We supply complete storage zones to warehouse operators and to builders of picking machines. We need an automated vehicle with a lifting, rotating top that drives under a storage rack, picks it up and takes it to a picking station.

1. Volume is 300 a year. Aim for a build cost of 14,000 euros each.
2. A full rack weighs 600 kg. Its centre of gravity lies within 100 mm of the middle each way, and up to 500 mm above the vehicle's top.
3. The rack's flat underside is 640 mm above the floor. Raise the rack's feet at least 30 mm clear, within 5 s.
4. The racks are 1.4 m square outside, with a clear 1.3 m square between the legs. The vehicle must turn on the spot there while the rack keeps its heading.
5. It must also turn a carried rack through any number of turns, at 3 s or less per quarter turn.
6. Loaded speed is at least 0.9 m/s on dry indoor concrete, over joint edges up to 2 mm.
7. One charge lasts an 8 h mixed shift. Our charging points give up to 58 V and 30 A; we'll set their contacts to suit the vehicle.
8. It works in a fenced zone to ISO 3691-4 and stops for obstacles ahead and behind. If it touches something in front at 0.1 m/s, it must stop within 12 mm. With the top lowered, keep the finger gap of ISO 13854.
9. It finds its way by code labels on the floor and under the middle of each rack.
10. Mass is at most 320 kg, for our tail lifts.
11. One fitter can change the battery (25 kg at most), reach the electrics on site and push a dead vehicle away.

The designer's answer:

## What the rack decides

The rack sets two envelopes. The lowered vehicle must pass under 640 mm, and it must turn inside a 1.3 m square. A plain 820 by 950 mm body sweeps a circle of 2 × √(410² + 475²) = 1,255 mm, which leaves 22 mm to each row of legs. Cutting each corner back by 110 mm brings the body to 1,124 mm. With the stop button on one corner the circle is about 1,147 mm, so 76 mm is left.

The moving load is the rack plus about 66 kg of carriage and turntable, or 6.5 kN. A load 100 mm off centre also brings a moment of 600 × 9.81 × 0.1 = 589 N m.

## Keeping the drive wheels on the floor

Two driven wheels at mid-length let the vehicle turn about the rack's centre. Steered drive wheels would do this too, but need two more motors. A rigid frame on six wheels would lift its drive wheels over a hollow. So each drive wheel shares a rocker with a rear caster, and the two front casters share a cross beam. All three swing ±3°.

The rockers pivot 200 mm behind the axle. With a 590 N spring on each toe, the drive wheels carry an estimated 45% of the laden weight. Polyurethane springs at the beam and foam buffers under the rockers steady an off-centre load.

Accelerating 888 kg at 0.5 m/s² takes 444 N, and rolling at 2% another 174 N. That is 618 × 0.1 / 2 = 31 N m per wheel. A 750 W servo on a 30:1 gearbox gives 64 N m, and the gearbox takes 160 N m at peak. Its taper roller bearings carry the wheel directly.

The rockers and beam are laser-cut from 19 mm S235, with the bores finished afterwards. Their pins run in PTFE-lined spherical bearings, which need no grease.

## Four screws, one motor

A scissor lift is at its weakest when folded: at 10° its actuator must push 6.5 / tan 10° = 37 kN. A single central screw would leave the 589 N m to the guides. Four Tr30x6 screws, 352 mm apart each way, keep the rated load inside their square. At rest the worst one carries about 3.3 kN. A stop at 2 m/s² brings a further 600 × 2 × 0.8 = 960 N m, which makes it 4.7 kN. With the lift right up, 6.4 turns of the bronze nut are engaged, so the thread sees 2.9 MPa. Each screw stands on a 51105 thrust bearing, which is rated for several times the load.

Four motors would need three more servos, gearboxes and drives. The price rules that out, so one 136-tooth idler links all four screws to one gearmotor. The load needs 6,500 × 0.006 / (2π × 0.33) = 19 N m. The 750 W servo and 20:1 gearbox give 38 N m, and the gearbox is rated for 110. The screws hold by friction, and the motor has a brake as well. Two 25 mm guide rods take side loads and carry the hard stops.

Twelve threads in each nut's flange meet four arc slots in the carriage, so each nut is turned up until it bears and is clamped at that angle.

## A top with no wires

Putting the turntable under the lift would send the lift motor's power through a turning joint. The slewing ring therefore sits on the lifting carriage, and nothing on the turning plate is wired in service. The rack camera stays on the carriage and looks up through the middle, so rotation is endless without a slip ring.

A 600 kg rack, 1.4 m square, has an inertia of about 196 kg m². Reaching 60°/s in 1.2 s takes 171 N m. A 24-tooth pinion on the 144-tooth ring, with a 50:1 gearbox and a 400 W servo, gives 230 N m. A quarter turn then takes 1.5 + 1.2 = 2.7 s.

The rack plate is 15.88 mm aluminium. With half the rack on one end, 232 mm beyond the spacer, the moment is 683 N m and the stress about 23 MPa. Steel of that thickness would add 41 kg, which could take the vehicle past 320 kg.

## A frame without tooling

At 300 a year, press tools or castings for the body won't pay back within the price. The chassis is a laser-cut 6.35 mm base plate with 40 mm square tube welded on. The skin is 1.5 and 1.9 mm sheet, laser-cut, bent, welded and powder coated. Flat facets suit the bending press. Lift deck and carriage are aluminium plate, laser-cut, with their seats machined in one set-up so that the screws stand parallel. Gears are hobbed; screws, housings and nuts are turned.

## Seeing, and touching

A scanner at the vehicle's waist looks through a slot across the front and along the sides. Two low ones cover front and rear. Where their fields must be narrow, a 360 mm bar gives way by 13.5 mm. Cams behind it open two safety switches after (1.5 − 0.7) / tan 30° = 1.4 mm. From 0.1 m/s, with 30 ms of response and 2 m/s² of braking, the vehicle stops in 1.4 + 3.0 + 2.5 = 6.9 mm. At 1.2 m/s² it needs 8.6 mm. Two struts lead the blow from the bar's seat into the lift deck.

## Power, cables and access

The 48 V, 45 Ah battery holds 2,160 Wh, or 8.8 h at an average of 220 W with a tenth kept back. It weighs about 24 kg and slides out through a rear hatch. Servo drives sit in the side bays, fuses and contactors in the rear one. Motors, gearboxes, slewing ring, casters, sensors and electrics are bought, apart from the lamp boards and one I/O board.

Motor cables are clamped at the posts, and those of the wheels cross to the rockers with slack. The carriage's cables hang in loops. Everything on the hood ends in one plug.

## Order of building

Chassis first, then rockers, beam, wheels and electrics. The lift is built and levelled on the bench and lowered onto four shimmed posts. Slewing ring, skirt, hood, buffer bar, battery and top plate follow. The deck cover and the right bay's cover go on after commissioning and are not drawn.

## Check against the brief

- **Volume and price:** not costed, which must be done before release. The single lift motor and the untooled sheet body serve the price.
- **Load, 600 kg with its offsets:** lift force met by calculation, and so is the strength of the nuts, with 3.1 MPa even at 2.7 m/s² where greased bronze takes 5, and of the rack plate, with 23 MPa against a yield of 240. That of deck and carriage isn't shown; their bending at the bores has to be worked out. The load on the front casters and the lean when braking are to be tested. With the load more than about 230 mm aft, I expect the front casters to lift. Controlled stops in reverse therefore keep to 0.5 m/s², which takes a load 100 mm aft to 100 + 1,178 × 0.5 / 9.81 = 160 mm. The stop for a broken lead at the bar does so too: even the rated torque would brake at 2 × 64 / 0.1 / 888 = 1.4 m/s² and take that load to 268 mm. If the power fails, the two 4 N m spring brakes bite at about 2 × 4 × 30 / 0.1 / 888 = 2.7 m/s²; that takes a load 100 mm off centre to 424 mm: aft, past the 230; ahead, past the front caster wheels at 300. The brakes need less torque, still to be calculated; that stop is then to be tested with the load aft, from the 0.3 m/s to which reversing is held, and ahead, from 1.05 m/s.
- **Rack height:** met. The top is 618 mm high lowered and 678 mm raised, so the rack rises 38 mm.
- **Lifting time:** met; 60 mm at 15 mm/s takes 4 s. A 2 s start warning given at standstill would make it 6 s, which misses the limit, so the warning starts 2 s before the vehicle halts under the rack.
- **Turning between the legs:** met, in a 1,147 mm circle.
- **Turning a carried rack:** met once turning; it turns endlessly, at 2.7 s per quarter turn. A single one with its 2 s start warning takes 4.7 s, which misses the limit; the warning must start 2 s before each turn is due, so before the halt or, at the station, during the last pick. That isn't in the model yet.
- **Speed:** met at 1.05 m/s.
- **2 mm edges:** to be tested. The front casters need about 0.9 kN with a centred load and 1.3 kN with it 100 mm forward. Rated drive is 1.28 kN, so the second case uses peak torque briefly and depends on grip.
- **Shift and charging:** charging met, at 58 V and 30 A. The shift is to be tested: with a tenth kept back, 45 Ah last 2,160 × 0.9 / 220 = 8.8 h, where 40 Ah would last only 7.9 h. Loaded driving without a pause lasts about 6.2 h. The hatch leaves only 6 mm above the battery, so the 45 Ah must fit the case as drawn; whether such a battery can be had is to be checked.
- **Obstacles and ISO 3691-4:** met ahead and behind for what crosses the scanners' planes, as a stop from 1.05 m/s takes 1.05² / (2 × 0.5) = 1.1 m and the shortest field is 2 m; conformity with the standard is still to be assessed. The scanners miss a wedge beside each side bay, and the turntable's gears run bare, so the fence and its gate are essential.
- **Touch stop:** met by calculation at the bar, at 6.9 to 8.6 mm; foam and response to be tested. Missed elsewhere: the bar feels only what it meets between 335 and 365 mm above the floor, over 360 mm of the front's width. A pressure-sensitive bumper must cover the rest of the front around the scanners' openings; its stopping distance, turning circle and cost are to be worked out.
- **Finger gap:** met between plate and hood rim, with 30 mm at the normal low position and 28 mm at the hard stop. A rim 3 mm higher would leave just 25 mm there, which the welded hood's tolerance can use up; the gap is to be measured. Missed at the bare gears, and at the zero switch, whose target under the turning plate passes 2 mm above it. The gears need a sheet guard on the carriage, clear of the deck cover. Above the pinion's screw only 13 mm are left below the target's path, so a guard there would make another trap. The guard's shape, and a safe place for switch and target, are to be worked out together.
- **Code labels:** one camera looks down from 75 mm and one up from 56 mm; whether they read so close is to be checked with their maker.
- **Mass:** adding up every piece drawn gives 288 kg. That meets the limit, with 32 kg left for the cables, the deck cover, the right bay's cover, the bumper and the gear guard; to be weighed.
- **Service:** met for fuses and contactors, as the rear bay opens from outside. Not shown for the servo drives, whose rear screws stand 25 mm behind the side bays' rims, and those of the lower drives 26 mm below them, nor for the controllers behind them; larger bays or other fixings must be designed. Reckoned from a 40 Ah battery of 21 kg, the battery comes to about 21 × 45 / 40 = 24 kg, which is to be weighed against the limit of 25 kg. A key switch frees the wheel brakes, with 24 V from a service socket if the battery is flat. The force to push the vehicle by hand is to be tested.

The model that follows still lacks the bumper, the gear guard, a safe place for the zero switch, weaker wheel brakes, the turntable's earlier warning, and access to the servo drives and controllers. All of these hold up its release.

design.py (build123d, millimetres) builds the pieces and their assembly, and ends with product, the parts list, where each made piece names the folder of its shop programs. Its other words: bodies: what moves as one, the first standing still; joins: how the copies of a body hold; joints: a tree, each at 0 in the pose drawn; stops: copies that meet at the end of a range; couples: gears, screws, belts and cables; followers: pushed along until they touch; rolls: how it runs on the floor; springs: their two ends; cables: drawn only; order: each copy with the way it comes from, and how far; show: about six seconds of the product at work; along: threaded on before the wire is fixed; bends: pressed aside as the other moves; carries: the load of its use; yearly: how many are made in a year; spec: the ratings, loads, sizes and flows of such a product; drives: what moves each axis; tools: tool points with their payload; tolerances: datums, sizes and fits that matter, by piece. Part 1 of 5:

FILE: design.py
"""Under-ride warehouse AGV with a lifting turntable. The front is toward -y; the lift stands 38 mm up, of its 60."""
from functools import cache
from math import acos, cos, hypot, pi, radians, sin, sqrt, tan

from build123d import *


# Sheet and plate as stocked, and the inside radius that each sheet is bent to
HOOD_T, SKIRT_T, BRACKET_T, FLAT_T = 1.52, 1.9, 2.28, 3.04
STRAP_T, BASE_T, PAD_T, DECK_T, ARM_T = 4.76, 6.35, 9.53, 15.88, 19.05
BEND_R = {HOOD_T: 1.6, SKIRT_T: 2, BRACKET_T: 2.5, FLAT_T: 3.2}
CLEAR = {3: 3.4, 4: 4.5, 5: 5.5, 6: 6.6, 8: 9}  # clearance holes by thread
WIDE = {4: 5.5, 5: 6.5, 6: 8.5, 10: 13}  # where a cover or a strut meets a weldment, which strays by 0.5 to 1
PITCH = {3: 0.5, 4: 0.7, 5: 0.8, 6: 1, 8: 1.25, 10: 1.5, 12: 1}
CLINCH_HOLE = {3: 4.2, 4: 5.4, 5: 6.4}
RIVET_HOLE, RIVET_HEAD, RIVET_L = 7, 1, 12  # blind rivet nut M5
PLAY, SEAT_PRESS, LEAD_IN = 0.04, 0.01, 0.5  # on a shaft's diameter; a bearing's seat is M7; the chamfer at a seat's mouth

# Body
WIDTH, LENGTH, CORNER, CORNER_R = 820, 950, 110, 8
HALF_W, HALF_L = WIDTH / 2, LENGTH / 2
FRONT_HALF, SIDE_HALF, CORNER_HALF = HALF_W - CORNER, HALF_L - CORNER, CORNER / sqrt(2)
MITRE = tan(radians(22.5))
SKIRT_Z, SKIRT_TOP, HOOD_Z, SILL_Z, SLOT_TOP, CREASE_Z, HOOD_TOP = 30, 213.5, 215, 258, 305, 395, 569
LEAN = 10
HOOD_LIP, HOOD_FOOT, LEDGE_Z, LEDGE_W = 15, 13, 560, 28
SLOT_END, SLOT_BACK = 5, -350
SCAN_FAN, SLOT_KNEE, SLOT_LAP = 268, -130, 4  # the slot's wall follows the edges of the waist scanner's fan, as far as the lift's gears let the hood pass
RECESS_Z, RECESS_TOP, RECESS_DEPTH, RECESS_FLAT, RECESS_WRAP = 52, 147, 55, 70, 18
POCKET_X, POCKET_W, POCKET_Z, POCKET_DEPTH, POCKET_SCREW_Z = 194, 48, 185, 12, 205
COVER_HALF, COVER_TOP, COVER_SCREW_Y, COVER_SCREW_ZS, SEAM = 215, 205, 208, (62, 183), 1
SKIRT_SCREW_Z, FRONT_SCREW_XS, SIDE_SCREW_YS, JACK_HOLE_Y, JACK_HOLE_D = 42, (-228, 0, 228), (264, 326), 244, 14
RIM_FRONT, RIM_SIDE, RIM_TONGUE = 36, 20, -338
BAY_Y, BAY_END, BAY_Z, BAY_SLOPE, BAY_DEPTH, BAY_RIM, BAY_SCREW = 22, 335, 259, 160, 12, 12, 11
BAY_MID, BAY_HALF = (BAY_Y + BAY_END) / 2, (BAY_END - BAY_Y) / 2
BAR_L, BAR_H, BAR_PROUD, BAR_GAP, BAR_SCREW_X, BAR_Z = 360, 31, 20, 1.5, 166, 350
BAR_R, BAR_CHAMFER, BAR_BORE = 5, 1, 11
# The bar slides back through a window in the front panel onto a pad, whose seat two struts brace against the lift deck.
# Two soft noses of the pad hold the bar out. Before it lands on the pad's body, a cam near each end opens a safety switch behind the seat, and then runs on past its roller.
BAR_T, BAR_STROKE, BAR_SEAT_L, BAR_SEAT_H = 25, 13.5, 380, 40
BAR_PAD, BAR_PAD_NOSE = (224, 25, 25), (8, 4)  # the pad's length, free depth over the noses and thickness; a nose's width and height
CAM_X, CAM_D, CAM_L, CAM_TIP, CAM_ANGLE, CAM_BORE, CAM_TAP, CAM_HOLE = 124, 16, 35, 9, 30, 5.3, 12, 20  # the seat's hole leaves room for the bar to skew
BAR_SWITCH, BAR_SWITCH_HEAD, BAR_SWITCH_PITCH, BAR_SWITCH_GRIP, BAR_SWITCH_GLAND = (50, 30, 16), 14, 20, 13, 8  # compact position switch, two M4 at the 20 of EN 50047
PLUNGER_D, PLUNGER_TRAVEL, PLUNGER_PRESET, ROLLER_D, ROLLER_W, ROLLER_REACH = 8, 5.5, 0.7, 12, 4, 26  # preset: pressed in with the bar out; reach: from the screws to the free roller's centre
SHOULDER_D, SHOULDER_L, SHOULDER_THREAD = 6, 30, 9.5  # ISO 7379 shoulder screw, M5
STRUT, STRUT_X, STRUT_Y, STRUT_EAR = (25, 20), 148, -243, 16  # its section; its screw in the deck's ear
FOAM_SQUEEZE = 1  # bar pad (500 kg/m3, 1.4 MPa at half height) and rocker buffers (400 kg/m3, 0.9 MPa) are cellular polyurethane, fitted so much under their free size
EYE_Z, EYE_D, PLUG_X, PLUG_Z, PLUG_D = 452, 30, 251, 375, 26
STOP_Z, CUP_D, CUP_DEPTH, CUP_WALL, PANEL_HOLE = 350, 66, 7, 2, 22.5  # 22.5: IEC 60947-5-1 panel hole
REAR_STOP_X, RESET_X, RELEASE_Z, ANTENNA_X, ANTENNA_D = 255, 195, 280, 225, 16  # on the rear panel
MAIN_SWITCH_X, MAIN_SWITCH_BODY, CHARGE_X, BAND_Z = -232, (64, 48, 68), 232, 181  # on the rear skirt
CHARGE_DEPTH, CONTACT_D, CONTACT_X, GLAND_HOLE = 14, 24, 24, 24
HATCH_HALF, HATCH_TOP, HATCH_SCREW_X = 140, 206, 162  # the battery's way through the rear skirt
LAMP_Z, LAMP_H, LAMP_WRAP, LAMP_DEPTH, LAMP_L, LAMP_W, LAMP_SCREW_X = 171, 23, 9, 22, 152, 20, 71.5
LAMP_SHIFT, LAMP_END = 6, 71  # along the corner: the lamp's middle toward the front, and its window's end, kept clear of the next bend
LED_PITCH, LEDS, BOARD_T, STANDOFF_L = 23.5, 6, 1.6, 8
SCANNER_Y, SCANNER_W, SCANNER_NOTCH, SCANNER_BACK, SCANNER_FIX = -424, 105, 72, -366, (30, -352)
SCANNER_SCREWS = [(x, SCANNER_Y + y) for x in (-35, 35) for y in (-30, 30)]
LIDAR_W, LIDAR_L, LIDAR_Z, LIDAR_H, LIDAR_SCREW_X, GUARD_SCREW_X = 62, 62, 123, 40, 20, 46

# Chassis
BASE_TOP, SHIM_T = 36, 0.91  # each deck shim is chosen from stock of 0.3 to 1.52, so that the deck lies on all four posts before it is screwed down
TUBE, TUBE_WALL, END_LUG, SIDE_LUG, EYE_BOLT = 40, 3, (12, 12), (16, 20), 10  # each side lug takes an eye bolt M10, DIN 580, through the skirt
RAIL_X, RAIL_HALF, POST_Y, OUTRIGGER_END, STOP_ARM_END = 160, 415, 110, 385, 330
RAIL_TOP = BASE_TOP + TUBE
TIE_Z, CONTROL_Z, ARM_END = 175, 300, 390  # the undersides of the ties and of the shelf
STRAP_TOP, STRAP_W, CLAMP_X, TRUNK_Y = 226, 30, 290, -52  # where the motor cables and the sensor cables are clamped
CLAMP, CLAMP_SCREW = (76, 16, 8), 31
MOTOR_WAYS, SENSOR_WAYS = [(-18, 6), (-6, 8), (6, 8), (18, 6)], [(-18, 4), (-6, 5), (6, 5), (18, 5)]  # place and diameter of each cable in its clamp
FRONT_LUG_L, SIDE_LUG_L = 490, 106
FLOOR_CAMERA_Z, CAMERA_FOOT_X, CAMERA_SCREWS = 125, 88, [(-18, -18), (18, 18)]
SOUNDER, SOUNDER_Y = (60, 60, 30), -140

# Running gear
WHEEL_D, WHEEL_W, WHEEL_X, HUB_D, HUB_RIM, HUB_WEB, HUB_PILOT = 200, 50, 362, 170, 8, 12, 32
AXLE_Z = WHEEL_D / 2
# The rockers' lever and their springs put 45% of the laden weight on the drive wheels, and 76% of the empty weight.
# Beam springs and rocker buffers carry the chassis out to all four casters, so that it leans and doesn't fall when the load is off centre.
# The rated load has its centre of gravity within 100 of the axis each way, and up to 500 over the plate.
ROCKER_X, PIVOT_Y, PIVOT_Z, REAR_CASTER, CASTER_Y, BEAM_HALF, ROCK = 302, 200, 140, (280, 365), 325, 260, 3
CASTER_H, CASTER_D, CASTER_TRAIL, CASTER_PLATE, CASTER_PLATE_T, CASTER_SCREW = 120, 80, 25, 100, 8, 40
SEAT_Z, SEAT_HALF, SEAT_CROWN, SEAT_FOOT, SEAT_FOOT_H, SEAT_SCREW, SEAT_DOWEL = RAIL_TOP + PAD_T, 33, 28, 51, 12, 42, 25
SEAT_OFF, SEAT_PAD_HALF, PIVOT_SPAN = 30, 62, 80
CROSS_YS = (-CASTER_Y - 65, -CASTER_Y + 65, POST_Y, PIVOT_Y)
PIN_D, PIN_COLLAR, DOWEL_D, DOWEL_L = 30, 36, 6, 16
STOP_PAD, TOE_Y, BUFFER, BUFFER_Y = (30, 30, 6), -115, (42, 42, 25), -166  # the buffer's length, free height and thickness
SPRING_X, SPRING_D, SPRING_WIRE, SPRING_COILS, SPRING_FREE, SPRING_L = 308, 36, 5, 8, 102, 80  # wheel spring: 26.7 N/mm, 590 N as fitted
BEAM_SPRING_D, BEAM_SPRING_BORE, BEAM_SPRING_FREE, BEAM_SPRING_L = 50, 17, 40, 38  # ISO 10069-1 elastomer spring: 1100 N/mm, 2200 N as fitted
# Spring seats as flange, its thickness, spigot and its length; the spigots of a beam spring meet at the end of the beam's swing
WHEEL_SEAT = (SPRING_D + 2, 4, SPRING_D - 2 * SPRING_WIRE - 1, 5)
BEAM_SEAT = (BEAM_SPRING_D + 8, 5, BEAM_SPRING_BORE - 1, round((BEAM_SPRING_L - RAIL_X * tan(radians(ROCK))) / 2 - 0.2, 1))
DRIVE_RATIO, DRIVE_PILOT, DRIVE_SCREW, DRIVE_NECK, DRIVE_AXIS, WHEEL_PCD = 30, 85, 40, 75, -46, 56
FLANGE_OUT = WHEEL_X - WHEEL_W / 2 - (ROCKER_X - ARM_T / 2)
GUARD_X, GUARD_W, GUARD_SCREW_Y = 368, 36, 135
GE20, B6004, B6005, B51105 = (20, 35, 12, 29, 16), (20, 42, 12, 27), (25, 47, 12, 32), (25, 42, 11)  # bore, outside, width, inner ring (and its width: ISO 12240-1)
SERVO_750 = dict(side=80, pilot=70, pcd=90, screw=6, shaft=19, key=6, case=105, brake=35, encoder=25)  # 80 mm servo flange
SERVO_400 = dict(side=60, pilot=50, pcd=70, screw=5, shaft=14, key=5, case=90, brake=30, encoder=22)  # 60 mm servo flange

# Lift; screws, nuts, guides and all gears run in No. 2 lithium grease
MODULE, BACKLASH, GEAR_Z, IDLER_Z, GEAR_W = 3, 0.1, 30, 136, 20
SCREW_R = MODULE * (GEAR_Z + IDLER_Z) / 2
SCREW_ANGLES, LIFT_DRIVE_ANGLE, LIFT_RATIO = (45, 135, 225, 315), 255, 20
SCREW_D, SCREW_LEAD = 30, 6  # Tr30x6, ISO 2904; the thread is drawn plain
STROKE, DROP, OVERRUN = 60, 38, 2  # right down, the plate keeps 28 from the hood's rim; the finger gap of ISO 13854 is 25
RISE = STROKE - DROP
DECK_TOP, CARRIAGE_TOP = 380, 570
DECK_Z, CARRIAGE_Z = DECK_TOP - DECK_T, CARRIAGE_TOP - ARM_T
HOUSING_D, HOUSING_FLANGE, HOUSING_PCD, HOUSING_TOP, HOUSING_END, THRUST_Z = 54, 80, 66, 18, -28, 14  # heights from the deck's top
GEAR_AT = DECK_TOP + THRUST_Z + B51105[2]
JOURNAL_D, KEY, KEY_DEPTH = 25, (8, 7, 18), (4, 3.3)  # DIN 6885 key 8 x 7
COLLAR_D, COLLAR_H, RELIEF_D, RELIEF_L, THREAD_TOP = 36, 6, 23, 10, 570
NUT_D, NUT_FLANGE, NUT_FLANGE_T, NUT_PCD, NUT_L, NUT_SPIGOT, NUT_HOLES = 44, 74, 12, 60, 45, 5, 12
GUIDE_X, GUIDE_D, GUIDE_SHOULDER, GUIDE_SPIGOT = 255, 25, 32, 20
BUSH_D, BUSH_FLANGE, BUSH_PCD, BUSH_END = 40, 68, 54, -60
WASHER_D, WASHER_T = 34, STRAP_T
POST_FLANGE, POST_PCD, POST_PILOT, IDLER_AT, HUB_L, HUB_BODY, HUB_FLANGE, HUB_PCD = 72, 56, 30, 397, 38, 64, 96, 80
FLANGE_T, END_TAP = 10, 20
LIFT_BOX = dict(body=90, length=95, pilot=68, pcd=80, screw=6, shaft=JOURNAL_D, seat=GEAR_AT - DECK_Z, gear=GEAR_W, key=KEY, keyseat=KEY_DEPTH[0], tap=8, motor=SERVO_750)
DECK_SCREWS = [(x, y) for x in (-205, 205) for y in (-POST_Y, POST_Y)]
TRIGGER_Y, TRIGGER_Z, FLAG_HALF, SWITCH_X, SWITCH_WALL_Y, SWITCH_FOOT_Y, SWITCH_L = 222, 466, 10, 30, 250, 268, 50
SENSE_GAP, SWITCH_SET = 2, 3  # half the switches' range; how far each can be set up or down

# Turntable
RING_Z, PINION_Z, PINION_ANGLE, TURN_RATIO = 144, 24, 285, 50
PINION_R = MODULE * (RING_Z + PINION_Z) / 2
RING_H, RING_STEP, RING_RACE, RING_BORE, RING_PCD, PLATE_PCD = 48, 8, 371, 316, 342, 400
PINION_W, PINION_BORE, PINION_KEY, PINION_KEY_DEPTH = 30, 16, (5, 5, 25), (3, 2.3)  # DIN 6885 key 5 x 5
TURN_BOX = dict(body=70, length=85, pilot=52, pcd=62, screw=5, shaft=PINION_BORE, seat=ARM_T + RING_STEP, gear=PINION_W, key=PINION_KEY, keyseat=PINION_KEY_DEPTH[0], tap=5, motor=SERVO_400)
SPACER_Z = CARRIAGE_TOP + RING_H
PLATE_Z = SPACER_Z + ARM_T
PLATE_TOP = PLATE_Z + DECK_T
PLATE_W, PLATE_L, PLATE_CORNER, PLATE_BORE = 700, 890, 100, 350
SPACER_D, SPACER_BORE, DISC_PCD, DISC_HOLE = 426, 310, 328, 60
MAT_T, MAT_X, MAT_Y = 3, 185, 245
PINION_WASHER = 24
ZERO_AT, ZERO_TIP, ZERO_L = (-56, -256), PLATE_Z - 8 - SENSE_GAP, 80  # it senses the head of an M8 screw
CARRIAGE_BORE, TRAY_SCREW_X = 250, 138

# Electrics
PANEL_X, PANEL_Y, PANEL_SCREWS = 295, 250, [(y, z) for y in (175, 325) for z in (317, 335)]
SERVO_DRIVE, SERVO_DRIVE_ZS = (180, 97, 43), (420, 245)
SHELF_Y, SHELF_SCREW_YS, POWER_Y, POWER_HALF = 140, (160, 320, 372), 390, 146
BATTERY, BATTERY_Y, BATTERY_SCREWS, BATTERY_PINS = (260, 345, 122), 215, [(-100, -16), (100, -16)], [(-100, 16), (100, 16)]  # screws and pins as (x, z)
TRAY_GAP = 3  # round the battery, so that its edges stand clear of the tray's bends
BATTERY_PLUG, BATTERY_SOCKET = (64, 34, 36), (72, 96, 10)  # the socket's x and z, and how far it stands out
CONVERTER, CONTACTOR, FUSE, BUS = (130, 97, 38), (50, 50, 55), (32, 56, 35), (120, 36, 32)
CHARGE_CONTACTOR, PRECHARGE, HOOD_SOCKET, HOOD_PLUG = (36, 50, 45), (36, 50, 30), (56, 34, 12), (56, 34, 28)
TERMINAL_Z, SHROUD, LEAD_PLUG = 16, 6, (14, 20)  # a terminal's height over its unit's foot, and how far its cover stands out; an M12 plug
CONTROLLER, SAFETY = (200, 130, 50), (80, 100, 70)
IO_BOARD, IO_SCREW, IO_AT = (110, 70), (50, 30), (-225, 295)
EAR, EAR_T = 8, 3  # from a unit's end to the screw in its foot


# ---------------------------------------------------------------- sketches and features
def polar(r, angle):
    return r * cos(radians(angle)), r * sin(radians(angle))


def circle_of(pcd, count, start=0, centre=(0, 0)):
    return [(centre[0] + x, centre[1] + y) for x, y in (polar(pcd / 2, start + 360 * k / count) for k in range(count))]


def square_of(a, b=None, centre=(0, 0)):
    return [(centre[0] + i * a, centre[1] + j * (b or a)) for i in (-1, 1) for j in (-1, 1)]


def both_sides(points):
    """The right half of an outline, closed by its mirror image."""
    return [*points, *[(-p[0], *p[1:]) for p in reversed(points) if p[0]]]


def all_round(points):
    """The first quarter of an outline, counter-clockwise, mirrored into all four."""
    return both_sides([*[(p[0], -p[1], *p[2:]) for p in reversed(points) if p[1]], *points])


def rectangle(x0, y0, x1, y1, r=0):
    return [(x0, y0, r), (x1, y0, r), (x1, y1, r), (x0, y1, r)]


def corner_arc(a, b, c, r):
    """Start, middle and end of the arc of radius r that rounds the corner a-b-c."""
    u, v = (a - b).normalized(), (c - b).normalized()
    half = acos(max(-1, min(1, u.dot(v)))) / 2
    return b + u * (r / tan(half)), b + (u + v).normalized() * (r / sin(half) - r), b + v * (r / tan(half))


def outline(points, plane=Plane.XY):
    """A sketch through corners (x, y) or (x, y, radius)."""
    spots, corners = [Vector(p[0], p[1]) for p in points], []
    for k, p in enumerate(points):
        r = p[2] if len(p) > 2 else 0
        corners.append(corner_arc(spots[k - 1], spots[k], spots[(k + 1) % len(spots)], r) if r else (spots[k],))
    edges = []
    for here, ahead in zip(corners, corners[1:] + corners[:1]):
        if len(here) == 3:
            edges.append(Edge.make_three_point_arc(*here))
        if (ahead[0] - here[-1]).length > 1e-6:
            edges.append(Edge.make_line(here[-1], ahead[0]))
    return plane * Face(Wire(edges))


def pad(points, amount, plane=Plane.XY, mode=Mode.ADD):
    extrude(outline(points, plane), amount, dir=plane.z_dir, mode=mode)


def cut(points, amount, plane=Plane.XY):
    pad(points, amount, plane, Mode.SUBTRACT)


def boss(d, amount, spots=((0, 0),), plane=Plane.XY, mode=Mode.ADD):
    extrude([plane * Pos(x, y) * Face(Wire.make_circle(d / 2)) for x, y in spots], amount, dir=plane.z_dir, mode=mode)


def holes(d, amount, spots=((0, 0),), plane=Plane.XY):
    boss(d, amount, spots, plane, Mode.SUBTRACT)


def lead_in(d, spots, plane):
    """Chamfers the mouths of bores; the plane looks into the piece."""
    with Locations(*[plane.location * Pos(x, y) for x, y in spots]):
        Cone(d / 2 + LEAD_IN, d / 2 - LEAD_IN, 2 * LEAD_IN, align=(Align.CENTER, Align.CENTER, Align.MIN), mode=Mode.SUBTRACT)


def turned(profile, mode=Mode.ADD):
    """Revolves (diameter, z) corners about z."""
    revolve(outline([(p[0] / 2, *p[1:]) for p in profile], Plane.XZ), Axis.Z, mode=mode)


def level(z):
    return Plane.XY.offset(z)


def downward(z):
    """The plane at z that looks down; its y is the piece's -y."""
    return Plane((0, 0, z), (1, 0, 0), (0, 0, -1))


def facing(y):
    """The sketch plane at y with x across and z up; it looks toward -y."""
    return Plane.XZ.offset(-y)


def fold(path, t, span, plane=Plane.YZ, r=None):
    """Bent sheet. path: one face's section, with the metal on its left; span: (from, to) along the bends, or a function of the inner face's point."""
    r, spots = r or BEND_R[t], [Vector(*p) for p in path]
    ways = [(b - a).normalized() for a, b in zip(spots, spots[1:])]
    lefts = [Vector(-w.Y, w.X) * t for w in ways]
    reach = span if callable(span) else lambda point: span
    start, start_span = spots[0], reach(spots[0] + lefts[0])
    for k, way in enumerate(ways):
        last = k == len(ways) - 1
        if last:
            end, end_span = spots[-1], reach(spots[-1] + lefts[k])
        else:
            end, mid, onward = corner_arc(*spots[k:k + 3], r + t * (way.cross(ways[k + 1]).Z > 0))
            end_span, onward_span = reach(end + lefts[k]), reach(onward + lefts[k + 1])
            bend_span = max(end_span[0], onward_span[0]), min(end_span[1], onward_span[1])
            if abs(end_span[1] - onward_span[1]) < 0.1:
                end_span = onward_span = bend_span
        leg = Plane(plane.from_local_coords(start), plane.from_local_coords(way) - plane.origin, plane.origin - plane.from_local_coords(lefts[k]))
        length = (end - start).length
        pad([(0, start_span[0]), (length, end_span[0]), (length, end_span[1]), (0, start_span[1])], -t, leg)
        if not last:
            inner = end + lefts[k], mid + (lefts[k] + lefts[k + 1]).normalized() * t, onward + lefts[k + 1]
            sector = Wire([Edge.make_three_point_arc(end, mid, onward), Edge.make_line(onward, inner[2]), Edge.make_three_point_arc(*inner[::-1]), Edge.make_line(inner[0], end)])
            extrude(plane.offset(bend_span[0]) * Face(sector), bend_span[1] - bend_span[0], dir=plane.z_dir)
            start, start_span = onward, onward_span


def arc_slot(pcd, width, middle, half, centre):
    """A sketch of a slot along a pitch circle, reaching half degrees each way from middle."""
    ends = [Vector(*centre) + Vector(*polar(pcd / 2, middle + s * half)) + Vector(*polar(width / 2, middle + s * (half + 90))) for s in (-1, 1)]
    outer, inner = ([Vector(*centre) + Vector(*polar((pcd + s * width) / 2, middle + a)) for a in (-half, 0, half)] for s in (1, -1))
    return Face(Wire([Edge.make_three_point_arc(*three) for three in (outer, (outer[2], ends[1], inner[2]), inner[::-1], (inner[0], ends[0], outer[0]))]))


def gear_outline(teeth, plane=Plane.XY):
    """Involute spur teeth at 20 degrees, one tooth on +x."""
    pitch_r = MODULE * teeth / 2
    base, tip, root = pitch_r * cos(radians(20)), pitch_r + MODULE, pitch_r - 1.25 * MODULE
    involute = lambda r: tan(acos(min(base / r, 1))) - acos(min(base / r, 1))
    half = lambda r: (pi * MODULE / 2 - BACKLASH) / (2 * pitch_r) + involute(pitch_r) - involute(r)
    form = hypot(base, pitch_r * sin(radians(20)) - MODULE / sin(radians(20)))
    gap = pi / teeth
    blend = root + (form - root) * 0.3
    flank = [(root, gap - 0.58 / pitch_r), (blend, gap - (gap - half(form)) * 0.78), (form, half(form)), (pitch_r, half(pitch_r)), (tip, half(tip))]
    edges = []
    for k in range(teeth):
        spot = lambda r, a: Vector(r * cos(2 * gap * k + a), r * sin(2 * gap * k + a))
        up, down = [spot(r, -a) for r, a in flank], [spot(r, a) for r, a in reversed(flank)]
        edges += [Edge.make_three_point_arc(*three) for three in (up[:3], up[2:], (up[4], spot(tip, 0), down[0]), down[:3], down[2:])]
        edges.append(Edge.make_line(down[4], spot(root, 2 * gap - flank[0][1])))
    return plane * Face(Wire(edges))


def at(x=0, y=0, z=0, up=(0, 0, 1), across=None):
    """A place whose z points along up."""
    return Plane((x, y, z), across or ((0, 1, 0) if abs(up[0]) > 0.9 else (1, 0, 0)), up).location


def spread(places, spots, z=0, flip=False):
    """A place at each spot of each place; flipped ones point the other way."""
    return [place * Pos(x, y, z) * Rot(180 * flip, 0, 0) for place in places for x, y in spots]


# ---------------------------------------------------------------- standard parts
@cache
def make_cap_screw(d, length):  # ISO 4762
    head, key = {3: (5.5, 2.5), 4: (7, 3), 5: (8.5, 4), 6: (10, 5), 8: (13, 6), 10: (16, 8)}[d]
    with BuildPart() as p:
        turned([(0, -length), (0.85 * d, -length), (d, 0.1 * d - length), (d, 0), (head, 0), (head, 0.9 * d), (head - 0.2 * d, d), (0, d)])
        cut(circle_of(key / cos(pi / 6), 6), -0.55 * d, level(d))
    return p.part


@cache
def make_button_screw(d, length, flange=0):  # ISO 7380
    head, key = {4: (7.6, 2.5), 5: (9.5, 3), 6: (10.5, 4)}[d]
    with BuildPart() as p:
        turned([(0, -length), (0.8 * d, -length), (d, 0.12 * d - length), (d, 0), (head, 0), (head, 0.08 * d), (0.9 * head, 0.22 * d), (0.42 * head, 0.55 * d), (0, 0.55 * d)])
        if flange:
            boss(flange, 0.18 * d)
        cut(circle_of(key / cos(pi / 6), 6), -0.35 * d, level(0.55 * d))
    return p.part


@cache
def make_countersunk_screw(d, length):  # ISO 10642
    with BuildPart() as p:
        turned([(0, -length), (0.8 * d, -length), (d, 0.1 * d - length), (d, -0.62 * d), (2.24 * d, 0), (0, 0)])
        cut(circle_of(0.625 * d / cos(pi / 6), 6), -0.44 * d)
    return p.part


def make_shoulder_screw():  # ISO 7379
    tip = -SHOULDER_L - SHOULDER_THREAD
    with BuildPart() as p:
        turned([(0, tip), (4, tip), (5, tip + 0.5), (5, -SHOULDER_L), (SHOULDER_D, -SHOULDER_L), (SHOULDER_D, 0), (10, 0), (10, 4), (9, 4.5), (0, 4.5)])
        cut(circle_of(3 / cos(pi / 6), 6), -2.5, level(4.5))
    return p.part


@cache
def make_clinch_nut(d):
    body = {4: 7.9, 5: 8.7}[d]
    with BuildPart() as p:
        turned([(d, -0.9), (CLINCH_HOLE[d], -0.9), (CLINCH_HOLE[d], 0), (body, 0), (body, 2), (d, 2)])
    return p.part


@cache
def make_rivet_nut():  # its head on z = 0; the bulge that setting raises behind the wall is left out
    with BuildPart() as p:
        turned([(5, -RIVET_L), (RIVET_HOLE, -RIVET_L), (RIVET_HOLE, 0), (10, 0), (10, RIVET_HEAD), (5.4, RIVET_HEAD), (5.4, -5), (5, -5)])
    return p.part


def make_cable_clamp(ways):  # one half, its back on z = 0
    length, width, height = CLAMP
    with BuildPart() as p:
        pad(rectangle(-length / 2, -width / 2, length / 2, width / 2, 3), height)
        for x, d in ways:
            holes(d, width, [(x, height)], facing(width / 2))
        holes(CLEAR[4], height, [(s * CLAMP_SCREW, 0) for s in (-1, 1)])
    return p.part


@cache
def make_ring(bore, outside, width):
    with BuildPart() as p:
        turned(rectangle(bore, 0, outside, width))
    return p.part


def make_inner_ring(bearing):
    return make_ring(bearing[0], bearing[3], bearing[2])


@cache
def make_outer_ring(bearing):
    _, outside, width, inner = bearing
    with BuildPart() as p:
        turned([(inner + 0.1, 0.3), (outside - 6, 0.3), (outside - 6, 0), (outside, 0), (outside, width), (outside - 6, width), (outside - 6, width - 0.3), (inner + 0.1, width - 0.3)])
    return p.part


def make_pivot_ball():
    bore, _, _, sphere, width = GE20
    with BuildPart() as p:
        Sphere(sphere / 2)
        turned(rectangle(bore, -width / 2, sphere + 2, width / 2), Mode.INTERSECT)
    return p.part


def make_pivot_race():
    _, outside, width, sphere, _ = GE20
    with BuildPart() as p:
        boss(outside, width, plane=level(-width / 2))
        Sphere((sphere + PLAY) / 2, mode=Mode.SUBTRACT)
    return p.part


def make_dowel():  # ISO 2338
    with BuildPart() as p:
        turned([(0, 0), (DOWEL_D - 1.2, 0), (DOWEL_D, 0.6), (DOWEL_D, DOWEL_L - 0.6), (DOWEL_D - 1.2, DOWEL_L), (0, DOWEL_L)])
    return p.part


def make_switch_nut():  # ISO 4035 M12x1
    with BuildPart() as p:
        pad(circle_of(18 / cos(pi / 6), 6), 6)
        holes(12, 6)
    return p.part


def key_outline(size):
    width, _, length = size
    return rectangle(-width / 2, -length / 2, width / 2, length / 2, width / 2)


def make_key(size):  # DIN 6885 A, its back on z = 0
    with BuildPart() as p:
        pad(key_outline(size), size[1])
    return p.part


# ---------------------------------------------------------------- skirt: two halves, each drawn as the front one
def plan(depth, r=0):
    """The body's right front corner, depth inside the skin: where it leaves the front, and where it meets the side."""
    return [(FRONT_HALF - depth * MITRE, depth - HALF_L, r), (HALF_W - depth, depth * MITRE - SIDE_HALF, r)]


def on_corner(along, depth):
    """A point along the right front corner face from its middle, depth inside the skin."""
    return HALF_W - CORNER / 2 + (along - depth) / sqrt(2), CORNER / 2 - HALF_L + (along + depth) / sqrt(2)


def flipped(points):
    return [(-p[0], *p[1:]) for p in points]


RECESS_Y = RECESS_DEPTH - HALF_L
RECESS_END = RECESS_WRAP - CORNER_HALF
RECESS_WALL = [(RECESS_FLAT, RECESS_Y), on_corner(RECESS_END + 1, SKIRT_T + 1.5)]
SIDE_SKIN = Plane.YZ.offset(-HALF_W - 1)


def skirt_half():
    side = [*[q[:2] for q in plan(0)], (HALF_W, -0.25)]
    fold(flipped(side[::-1]) + side, SKIRT_T, (SKIRT_Z, SKIRT_TOP), Plane.XY, CORNER_R)
    window = [(FRONT_HALF - LAMP_WRAP, -HALF_L - 5), (HALF_W, -HALF_L - 5), on_corner(LAMP_END, -5), on_corner(LAMP_END, 9), (FRONT_HALF - LAMP_WRAP, 9 - HALF_L)]
    for lamp in (window, flipped(window)):
        cut(lamp, LAMP_H, level(LAMP_Z - LAMP_H / 2))
    cut([(-COVER_HALF - SEAM, 0), (1, 0), (1, COVER_TOP + SEAM), (-COVER_HALF - SEAM, COVER_TOP + SEAM, 7)], WIDTH + 2, SIDE_SKIN)
    holes(WIDE[5], WIDTH + 2, [(-y, SKIRT_SCREW_Z) for y in SIDE_SCREW_YS], SIDE_SKIN)
    holes(JACK_HOLE_D, WIDTH + 2, [(-JACK_HOLE_Y, SKIRT_SCREW_Z)], SIDE_SKIN)


def recess_opening(end, top):
    cut(both_sides([(FRONT_HALF, -HALF_L - 9), on_corner(end, -5), on_corner(end, 9)]), top)


def make_skirt():
    with BuildPart() as p:
        skirt_half()
        recess_opening(RECESS_END, RECESS_TOP)
        for x in (-POCKET_X, POCKET_X):
            cut(rectangle(x - POCKET_W / 2, POCKET_Z, x + POCKET_W / 2, HOOD_Z), -5, facing(-HALF_L))
    return p.part


HATCH_SCREWS = [(s * HATCH_SCREW_X, POCKET_SCREW_Z) for s in (-1, 1)]
GUARD_FIXINGS = [(s * GUARD_SCREW_X, 0) for s in (-1, 1)]


def make_rear_skirt():  # its recess is the battery hatch
    with BuildPart() as p:
        skirt_half()
        recess_opening(RECESS_END + 3 + 2 * SEAM, RECESS_TOP + SKIRT_T + SEAM)
        cut(rectangle(-HATCH_HALF, SKIRT_Z, HATCH_HALF, HATCH_TOP, 4), -5, facing(-HALF_L))
        holes(CLINCH_HOLE[5], -5, HATCH_SCREWS, facing(-HALF_L))
        holes(PANEL_HOLE, -5, [(MAIN_SWITCH_X, BAND_Z)], facing(-HALF_L))
        cut(rectangle(MAIN_SWITCH_X - 1.6, BAND_Z, MAIN_SWITCH_X + 1.6, BAND_Z + 13), -5, facing(-HALF_L))
        holes(GLAND_HOLE, -5, [(CHARGE_X, BAND_Z)], facing(-HALF_L))
        holes(CLINCH_HOLE[4], -5, [(CHARGE_X + x, BAND_Z) for x, _ in GUARD_FIXINGS], facing(-HALF_L))
    return p.part


def make_hatch_plate():  # welded on the rear recess; it laps over the skirt
    foot, half = RECESS_TOP + SKIRT_T, HATCH_SCREW_X + 10
    with BuildPart() as p:
        fold([(-HALF_L - SKIRT_T, BAND_Z), (-HALF_L - SKIRT_T, foot), (16 - HALF_L, foot)], SKIRT_T, (2 * SEAM - HATCH_HALF, HATCH_HALF - 2 * SEAM))
        pad(rectangle(-half, foot + 10, half, SKIRT_TOP, 4), SKIRT_T, facing(-HALF_L))
        holes(WIDE[5], SKIRT_T, HATCH_SCREWS, facing(-HALF_L))
    return p.part


def make_toe_strip():  # closes the skirt under the recess; at the front it is welded in and ground flush
    half = [(FRONT_HALF, -HALF_L), on_corner(RECESS_END, 0)]
    with BuildPart() as p:
        fold(flipped(half[::-1]) + half, SKIRT_T, (SKIRT_Z, RECESS_Z), Plane.XY, CORNER_R)
        holes(WIDE[5], -5, [(x, SKIRT_SCREW_Z) for x in FRONT_SCREW_XS], facing(-HALF_L))
    return p.part


def skirt_rim(tab_x, tongue):
    near, far = (tab_x + s * (POCKET_W / 2 + SKIRT_T) for s in (-1, 1))
    notch = [(near, SKIRT_T - HALF_L), (near, 24 - HALF_L), (far, 24 - HALF_L), (far, SKIRT_T - HALF_L)]
    inside = [(HALF_W - RIM_SIDE, -0.25), (HALF_W - RIM_SIDE, 12 - SIDE_HALF, 10), (FRONT_HALF + 4, RIM_FRONT - HALF_L, 10)]
    pad(both_sides([*notch, *plan(SKIRT_T, CORNER_R), (HALF_W - SKIRT_T, -0.25), *inside, *tongue]), SKIRT_T)


def make_rear_rim():
    with BuildPart() as p:
        skirt_rim(HATCH_SCREW_X, [])
    return p.part


def make_front_rim():  # its tongue carries the scanner
    with BuildPart() as p:
        skirt_rim(POCKET_X, [(120, RIM_FRONT - HALF_L, 10), (60, RIM_TONGUE, 10)])
        holes(11, SKIRT_T, SCANNER_SCREWS)
        holes(CLINCH_HOLE[5], SKIRT_T, [(s * SCANNER_FIX[0], SCANNER_FIX[1]) for s in (-1, 1)])
    return p.part


def make_recess_wall():
    with BuildPart() as p:
        fold(flipped(RECESS_WALL[::-1]) + RECESS_WALL, SKIRT_T, (RECESS_Z, RECESS_TOP), Plane.XY)
        holes(CLEAR[4], -5, [(s * LIDAR_SCREW_X, LIDAR_Z) for s in (-1, 1)], facing(RECESS_Y))
        holes(CLINCH_HOLE[4], -5, [(s * GUARD_SCREW_X, LIDAR_Z) for s in (-1, 1)], facing(RECESS_Y))
        holes(GLAND_HOLE, -5, [(0, LIDAR_Z)], facing(RECESS_Y))
    return p.part


def make_recess_plate():
    with BuildPart() as p:
        pad(both_sides([plan(SKIRT_T, CORNER_R)[0], on_corner(RECESS_END + 3, SKIRT_T), on_corner(RECESS_END + 3, 9), (RECESS_FLAT, RECESS_Y + 7)]), SKIRT_T)
    return p.part


def make_pocket():
    half, r, back = POCKET_W / 2, BEND_R[SKIRT_T], POCKET_DEPTH
    with BuildPart() as p:
        fold([(-half, SKIRT_T), (-half, back), (half, back), (half, SKIRT_T)], SKIRT_T, (POCKET_Z + r + 1, SKIRT_TOP), Plane.XY)
        fold([(back, SKIRT_TOP), (back, POCKET_Z), (SKIRT_T, POCKET_Z)], SKIRT_T, (r + 1 - half, half - r - 1))
        holes(WIDE[5], -5, [(0, POCKET_SCREW_Z)], facing(back))
    return p.part


def make_cover_tab():
    with BuildPart() as p:
        pad(rectangle(-12, COVER_SCREW_ZS[0] - 10, 22, COVER_SCREW_ZS[1] + 10, 3), SKIRT_T)
        holes(CLINCH_HOLE[4], SKIRT_T, [(0, z) for z in COVER_SCREW_ZS])
    return p.part


def make_wheel_cover():
    with BuildPart() as p:
        pad(both_sides([(COVER_HALF, SKIRT_Z, 1), (COVER_HALF, COVER_TOP, 6)]), SKIRT_T)
        holes(WIDE[4], SKIRT_T, [(y, z) for y in (-COVER_SCREW_Y, COVER_SCREW_Y) for z in COVER_SCREW_ZS])
    return p.part


def make_gasket():  # the hood lies on it, against rattle; it isn't squeezed and seals nothing
    x = POCKET_X + POCKET_W / 2 + 4
    with BuildPart() as p:
        pad([(x, 0.3 - HALF_L), *plan(0.3, CORNER_R + SKIRT_T), (HALF_W - 0.3, -1), (HALF_W - 12, -1), *plan(12)[::-1], (x, 12 - HALF_L)], HOOD_Z - SKIRT_TOP)
    return p.part


def make_lamp_tray():  # its web on z = 0, open toward +z
    high, half = LAMP_DEPTH - SKIRT_T, LAMP_H / 2 + 4
    with BuildPart() as p:
        fold([(half, high), (half, 0), (-half, 0), (-half, high)], SKIRT_T, lambda q: (-67, 67) if q.Y > high / 2 else (-80, 80))
        holes(CLINCH_HOLE[3], -SKIRT_T, [(s * LAMP_SCREW_X, 0) for s in (-1, 1)])
        cut(rectangle(-9, -6, 9, 6, 2), -SKIRT_T)
    return p.part


LED_XS = [(k - (LEDS - 1) / 2) * LED_PITCH for k in range(LEDS)]


def make_lamp_board():
    with BuildPart() as p:
        pad(rectangle(-LAMP_L / 2, -LAMP_W / 2, LAMP_L / 2, LAMP_W / 2), BOARD_T)
        holes(3.2, BOARD_T, [(s * LAMP_SCREW_X, 0) for s in (-1, 1)])
    return p.part


def make_lamp_lens():
    with BuildPart() as p:
        pad(rectangle(-LAMP_L / 2, -LAMP_W / 2, LAMP_L / 2, LAMP_W / 2, 6), 5)
        cut(rectangle(4.5 - LAMP_SCREW_X, 1 - LAMP_W / 2, LAMP_SCREW_X - 4.5, LAMP_W / 2 - 1, 2), 3)
        with Locations(*[(x, 0, 5) for x in LED_XS]):
            Cylinder(9.5, 7, align=(Align.CENTER, Align.CENTER, Align.MIN))
        fillet(p.edges().group_by(Axis.Z)[-1], 5)
        holes(CLEAR[3], 5, [(s * LAMP_SCREW_X, 0) for s in (-1, 1)])
    return p.part


def make_lidar_guard():
    half, top, front, relief = LIDAR_W / 2 + 0.5, LIDAR_H / 2 + 0.5, -LIDAR_L - 0.5, BEND_R[HOOD_T] + 0.5
    foot = [(-GUARD_SCREW_X - 8, -HOOD_T), (-half - HOOD_T, -HOOD_T), (-half - HOOD_T, -20)]
    with BuildPart() as p:
        fold([(-half, -LIDAR_H / 2), (-half, top), (half, top), (half, -LIDAR_H / 2)], HOOD_T, (HOOD_T + relief, -front - relief), Plane.XZ)
        fold([(front, -LIDAR_H / 2), (front, top), (-20, top)], HOOD_T, (relief - half, half - relief))
        for path in (foot, flipped(foot[::-1])):
            fold(path, HOOD_T, (-LIDAR_H / 2, 7), Plane.XY)
        cut(rectangle(-19, -15, 19, 11, 2), 3, facing(front))
        cut(rectangle(-54, -7, -22, 13, 2), 80, Plane.YZ.offset(-40))
        holes(CLEAR[4], 3, [(s * GUARD_SCREW_X, 0) for s in (-1, 1)], facing(0))
    return p.part


def make_lidar():  # its back on y = 0
    with BuildPart() as p:
        pad(rectangle(-LIDAR_W / 2, -LIDAR_L, LIDAR_W / 2, 0, 3), LIDAR_H, level(-LIDAR_H / 2))
        pad(rectangle(-LIDAR_W / 2, -LIDAR_L, LIDAR_W / 2, -4, 3), -4, level(-LIDAR_H / 2))
        boss(14, -12, plane=facing(0))
        boss(4, 1, [(s * 13, -2) for s in (-1, 1)], facing(-LIDAR_L))
        holes(9, -0.5, [(0, -2)], facing(-LIDAR_L))
        holes(4, 9, [(s * LIDAR_SCREW_X, 0) for s in (-1, 1)], facing(0))
    return p.part


def make_lidar_window():
    with BuildPart() as p:
        turned([(0, 0), (46, 0), (43, -6), (35, -44, 4), (0, -44)])
    return p.part


CONTACT_SPOTS = [(s * CONTACT_X, 0) for s in (-1, 1)]


def make_charge_block():  # its back on z = 0; its gland lines the hole in the skirt
    with BuildPart() as p:
        pad(rectangle(-54, -18, 54, 18, 5), 5)
        pad(rectangle(-40, -18, 40, 18, 3), CHARGE_DEPTH)
        boss(GLAND_HOLE - 2, -10)
        holes(CONTACT_D, -6, CONTACT_SPOTS, level(CHARGE_DEPTH))
        holes(CLEAR[4], 5, GUARD_FIXINGS)
    return p.part


def make_charge_contact():
    with BuildPart() as p:
        turned([(0, 0), (CONTACT_D, 0), (CONTACT_D, 10, 2), (0, 10)])
    return p.part


SCANNER_Z = SKIRT_TOP + FLAT_T
SCANNER_FRONT, SCANNER_REAR = SKIRT_T + 0.6 - HALF_L, SCANNER_BACK - 4


def make_scanner_plate():
    with BuildPart() as p:
        pad(both_sides([(SCANNER_NOTCH - 1, HOOD_T - HALF_L), (SCANNER_NOTCH - 1, SCANNER_BACK - 2), (45, SCANNER_FIX[1] + 10, 4)]), FLAT_T)
        holes(CLEAR[4], FLAT_T, SCANNER_SCREWS)
        holes(CLEAR[5], FLAT_T, [(s * SCANNER_FIX[0], SCANNER_FIX[1]) for s in (-1, 1)])
    return p.part


def make_scanner_cover():
    half, edge, relief = SCANNER_W / 2 + 1, SCANNER_NOTCH - 1, HOOD_T + BEND_R[HOOD_T] + 0.5
    cheek = [(-half, SILL_Z), (-edge, SILL_Z), (-edge, SCANNER_Z)]  # stands on the scanner plate
    with BuildPart() as p:
        fold([(SCANNER_BACK - 2, SILL_Z), (-HALF_L, SILL_Z), (-HALF_L, HOOD_Z)], HOOD_T, (-edge, edge))
        for side, path in ((-1, cheek), (1, flipped(cheek[::-1]))):
            cut(rectangle(side * (edge - relief), SILL_Z - relief, side * SCANNER_NOTCH, SILL_Z + 1), -120, facing(-HALF_L))
            fold(path, HOOD_T, (2 - SCANNER_BACK, HALF_L - relief - 1), Plane.XZ)
        cut(both_sides([(36, 231, 3), (36, 252), (half, 252), (half, SILL_Z + 1)]), -120, facing(-HALF_L))
    return p.part


def make_scanner():
    with BuildPart() as p:
        pad(rectangle(-SCANNER_W / 2, SCANNER_FRONT + 2, SCANNER_W / 2, SCANNER_REAR, 5), SILL_Z + 1 - SCANNER_Z, level(SCANNER_Z))
        pad(rectangle(-34, 233, 34, SILL_Z - 2, 3), 4, facing(SCANNER_FRONT + 2))
        cut(rectangle(-12, 238, 16, 252, 2), -0.6, facing(SCANNER_FRONT - 2))
        holes(10, -0.6, [(-24, 245)], facing(SCANNER_FRONT - 2))
        holes(4, 9, SCANNER_SCREWS, level(SCANNER_Z))
    return p.part


def make_scanner_window():
    with BuildPart() as p:
        turned([(0, 0), (62, 0), (64, 7), (74, 10), (86, 34), (86, 40, 3), (0, 40)])
    return p.part


# ---------------------------------------------------------------- hood: each panel is drawn with its skin on y = 0 and the inside toward +y
def slope(along, depth=0):
    """(y, z) of a point along the leaning facet from the crease, depth inside the skin."""
    return along * sin(radians(LEAN)) + depth * cos(radians(LEAN)), CREASE_Z + along * cos(radians(LEAN)) - depth * sin(radians(LEAN))


def crease(depth):
    return depth, CREASE_Z - depth * tan(radians(LEAN / 2))


def inset(z):
    return (z - CREASE_Z) * tan(radians(LEAN))


FACET = Plane((0, 0, CREASE_Z), (1, 0, 0), (0, -cos(radians(LEAN)), sin(radians(LEAN))))
EYE_ALONG = (EYE_Z - CREASE_Z) / cos(radians(LEAN))


def hood_panel(half, full):
    """Lip, leaning facet and upright facet, mitred to the neighbours; a full one goes down to the skirt and ends in a foot."""
    foot = [(0, HOOD_Z), (HOOD_FOOT, HOOD_Z)] if full else [(0, SLOT_TOP)]
    fold([(inset(HOOD_TOP) + HOOD_LIP, HOOD_TOP), (inset(HOOD_TOP), HOOD_TOP), (0, CREASE_Z), *foot], HOOD_T, lambda q: (q.X * MITRE - half, half - q.X * MITRE))

def make_front_panel():
    with BuildPart() as p:
        hood_panel(FRONT_HALF, False)
        holes(EYE_D, -3, [(0, EYE_ALONG)], FACET)
        holes(PLUG_D, -3, [(PLUG_X, PLUG_Z)], facing(0))
        x, z = BAR_L / 2 + BAR_GAP, BAR_H / 2 + BAR_GAP
        cut(rectangle(-x, BAR_Z - z, x, BAR_Z + z, BAR_R + BAR_GAP), -3, facing(0))
    return p.part


def bay_opening(start):
    cut([(-30, BAY_Z), (40, BAY_Z), slope(BAY_SLOPE, 20), slope(BAY_SLOPE, -20)], 2 * BAY_HALF, Plane.YZ.offset(start))


REAR_CONTROLS = [(RESET_X, STOP_Z), (RESET_X, RELEASE_Z), (REAR_STOP_X, RELEASE_Z)]  # reset button, brake release, service socket


def make_rear_panel():  # its bay opens on the fuses, the contactors and the hood's plug
    with BuildPart() as p:
        hood_panel(FRONT_HALF, True)
        bay_opening(-BAY_HALF)
        holes(CUP_D, -3, [(REAR_STOP_X, STOP_Z)], facing(0))
        holes(ANTENNA_D, -3, [(ANTENNA_X, EYE_ALONG)], FACET)
        holes(PANEL_HOLE, -3, REAR_CONTROLS, facing(0))
    return p.part


def make_stop_corner():
    with BuildPart() as p:
        hood_panel(CORNER_HALF, False)
        holes(CUP_D, -3, [(0, STOP_Z)], facing(0))
    return p.part


def make_front_corner():
    with BuildPart() as p:
        hood_panel(CORNER_HALF, False)
    return p.part


def make_rear_corner():
    with BuildPart() as p:
        hood_panel(CORNER_HALF, True)
    return p.part


def make_right_panel():
    with BuildPart() as p:
        hood_panel(SIDE_HALF, True)
        cut(rectangle(-SIDE_HALF - 1, SILL_Z, SLOT_END, SLOT_TOP), -3, facing(0))
        bay_opening(BAY_Y)
    return p.part


def make_left_panel():
    with BuildPart() as p:
        add(make_right_panel())
        mirror(about=Plane.YZ, mode=Mode.REPLACE)
    return p.part


def make_sill():  # drawn about half its height, so that it serves both sides
    half = (SILL_Z - HOOD_Z) / 2
    with BuildPart() as p:
        fold([(SCANNER_NOTCH, -HALF_L), plan(0)[0][:2], on_corner(CORNER_HALF - HOOD_T * MITRE, 0)], HOOD_T, (-half, half), Plane.XY, CORNER_R)
    return p.part


SCAN_SLOPE = tan(radians(SCAN_FAN / 2 - 90))
SLOT_WALL = [*[((y - SCANNER_Y) / SCAN_SLOPE, y) for y in (SLOT_BACK, SLOT_KNEE)], (HALF_W - HOOD_T, SLOT_END)]
SLOT_EDGE = [(HALF_W - HOOD_T, SLOT_END + 7), *[(x - SLOT_LAP * MITRE, y + SLOT_LAP) for x, y in SLOT_WALL[1::-1]]]


def make_slot_wall():
    with BuildPart() as p:
        fold(flipped(SLOT_WALL[::-1]) + SLOT_WALL, HOOD_T, (SILL_Z, SLOT_TOP), Plane.XY)
    return p.part


def make_slot_floor():
    front, side = plan(HOOD_T)
    with BuildPart() as p:
        pad(both_sides([(SCANNER_NOTCH, SCANNER_BACK), (SCANNER_NOTCH, front[1]), (*front[:2], CORNER_R), side, *SLOT_EDGE]), HOOD_T)
    return p.part


def make_slot_ceiling():
    with BuildPart() as p:
        pad(both_sides([*plan(HOOD_T), *SLOT_EDGE]), HOOD_T)
    return p.part


LEDGE_IN = inset(HOOD_TOP) + LEDGE_W
LEDGE_SCREWS = [(s * x, y) for s in (-1, 1) for x, y in ((200, LEDGE_IN - 7 - HALF_L), (HALF_W - LEDGE_IN + 7, -180))]


# The deck cover and the right bay's cover are off for commissioning, and are left out
# The turntable's gears run bare under the plate, and no scanner sees a wedge beside each side bay: the robot is for a fenced zone (ISO 3691-4), whose gate stops it.
def make_ledge():  # half of the rebate that takes the deck cover
    outer, inner = inset(LEDGE_Z) + HOOD_T / cos(radians(LEAN)), LEDGE_IN
    with BuildPart() as p:
        pad(both_sides([*plan(outer), (HALF_W - outer, -0.25), (HALF_W - inner, -0.25), *plan(inner, 10)[::-1]]), -HOOD_T)
        holes(CLINCH_HOLE[4], -HOOD_T, LEDGE_SCREWS)
    return p.part


TAB_DEPTH = POCKET_DEPTH + SKIRT_T


# The front tabs place the hood lengthwise, and the bar's struts then hold it there. Flared ends lead the tabs behind the pockets; the rear ones hang free, pinned by the hatch's screws.
def make_hood_tab():
    top, knee = HOOD_Z + 9, POCKET_SCREW_Z - 10
    flare = polar(10, -65)
    with BuildPart() as p:
        fold([(HOOD_T, top), (TAB_DEPTH, top), (TAB_DEPTH, knee), (TAB_DEPTH + flare[0], knee + flare[1])], HOOD_T, (-18, 18))
        holes(CLINCH_HOLE[5], -3, [(0, POCKET_SCREW_Z)], facing(TAB_DEPTH))
    return p.part


def make_bay_jamb():
    with BuildPart() as p:
        pad([(HOOD_T, BAY_Z), (BAY_DEPTH, BAY_Z), crease(BAY_DEPTH), slope(BAY_SLOPE, BAY_DEPTH), slope(BAY_SLOPE, HOOD_T), crease(HOOD_T)], HOOD_T)
    return p.part


def make_bay_strip():
    with BuildPart() as p:
        pad(rectangle(-BAY_HALF, HOOD_T, BAY_HALF, BAY_DEPTH), HOOD_T)
    return p.part


BAY_LOW = [(s * (BAY_HALF - BAY_SCREW), BAY_Z + BAY_SCREW) for s in (-1, 1)]
BAY_HIGH = [(s * (BAY_HALF - BAY_SCREW), BAY_SLOPE - BAY_SCREW) for s in (-1, 1)]


def make_bay_frame():
    half, gusset = BAY_HALF - BAY_RIM, 12
    with BuildPart() as p:
        fold([slope(BAY_SLOPE + 4, BAY_DEPTH), crease(BAY_DEPTH), (BAY_DEPTH, BAY_Z - 4)], HOOD_T, (-BAY_HALF - 4, BAY_HALF + 4))
        cut(both_sides([(half - gusset, BAY_Z + BAY_RIM), (half, BAY_Z + BAY_RIM + gusset), (half, CREASE_Z + 20)]), -30, facing(0))
        cut(both_sides([(half, 10), (half, BAY_SLOPE - BAY_RIM - gusset), (half - gusset, BAY_SLOPE - BAY_RIM)]), -30, FACET)
        holes(CLINCH_HOLE[4], -30, BAY_LOW, facing(0))
        holes(CLINCH_HOLE[4], -30, BAY_HIGH, FACET)
    return p.part


def make_bay_cover():  # on the left and the rear bay
    depth = BAY_DEPTH - HOOD_T
    with BuildPart() as p:
        fold([slope(BAY_SLOPE - 3, depth), crease(depth), (depth, BAY_Z + 3)], HOOD_T, (3 - BAY_HALF, BAY_HALF - 3))
        holes(CLEAR[4], -30, BAY_LOW, facing(0))
        holes(CLEAR[4], -30, BAY_HIGH, FACET)
    return p.part


CUP_PROFILE = [(PANEL_HOLE, -CUP_DEPTH - CUP_WALL), (CUP_D + 2 * CUP_WALL, -CUP_DEPTH - CUP_WALL), (CUP_D + 2 * CUP_WALL, 0), (CUP_D, 0), (CUP_D, -CUP_DEPTH), (PANEL_HOLE, -CUP_DEPTH)]


def make_button_cup():
    with BuildPart() as p:
        turned(CUP_PROFILE)
    return p.part


def make_stop_button():  # the panel's face on z = 0
    with BuildPart() as p:
        turned([(0, -22), (22, -22), (22, 1), (29, 1), (29, 9), (22, 9), (22, 17), (40, 19), (40, 27, 3), (24, 31), (22, 30), (0, 30)])
    return p.part


def make_contact_block(panel):  # locks on the button's neck behind a panel of that thickness
    with BuildPart() as p:
        pad(rectangle(-15, -20, 15, 20, 2), -42, level(-panel))
        holes(22, -22.5)
    return p.part


def make_reset_button():
    with BuildPart() as p:
        turned([(0, -22), (22, -22), (22, 0), (29, 0), (29, 11, 1), (24, 11), (24, 9), (0, 9)])
    return p.part


def make_release_key():
    with BuildPart() as p:
        turned([(0, -22), (22, -22), (22, 0), (29, 0), (29, 11, 1), (20, 11), (20, 15, 1), (0, 15)])
        cut(rectangle(-1, -5, 1, 5), -8, level(15))
    return p.part
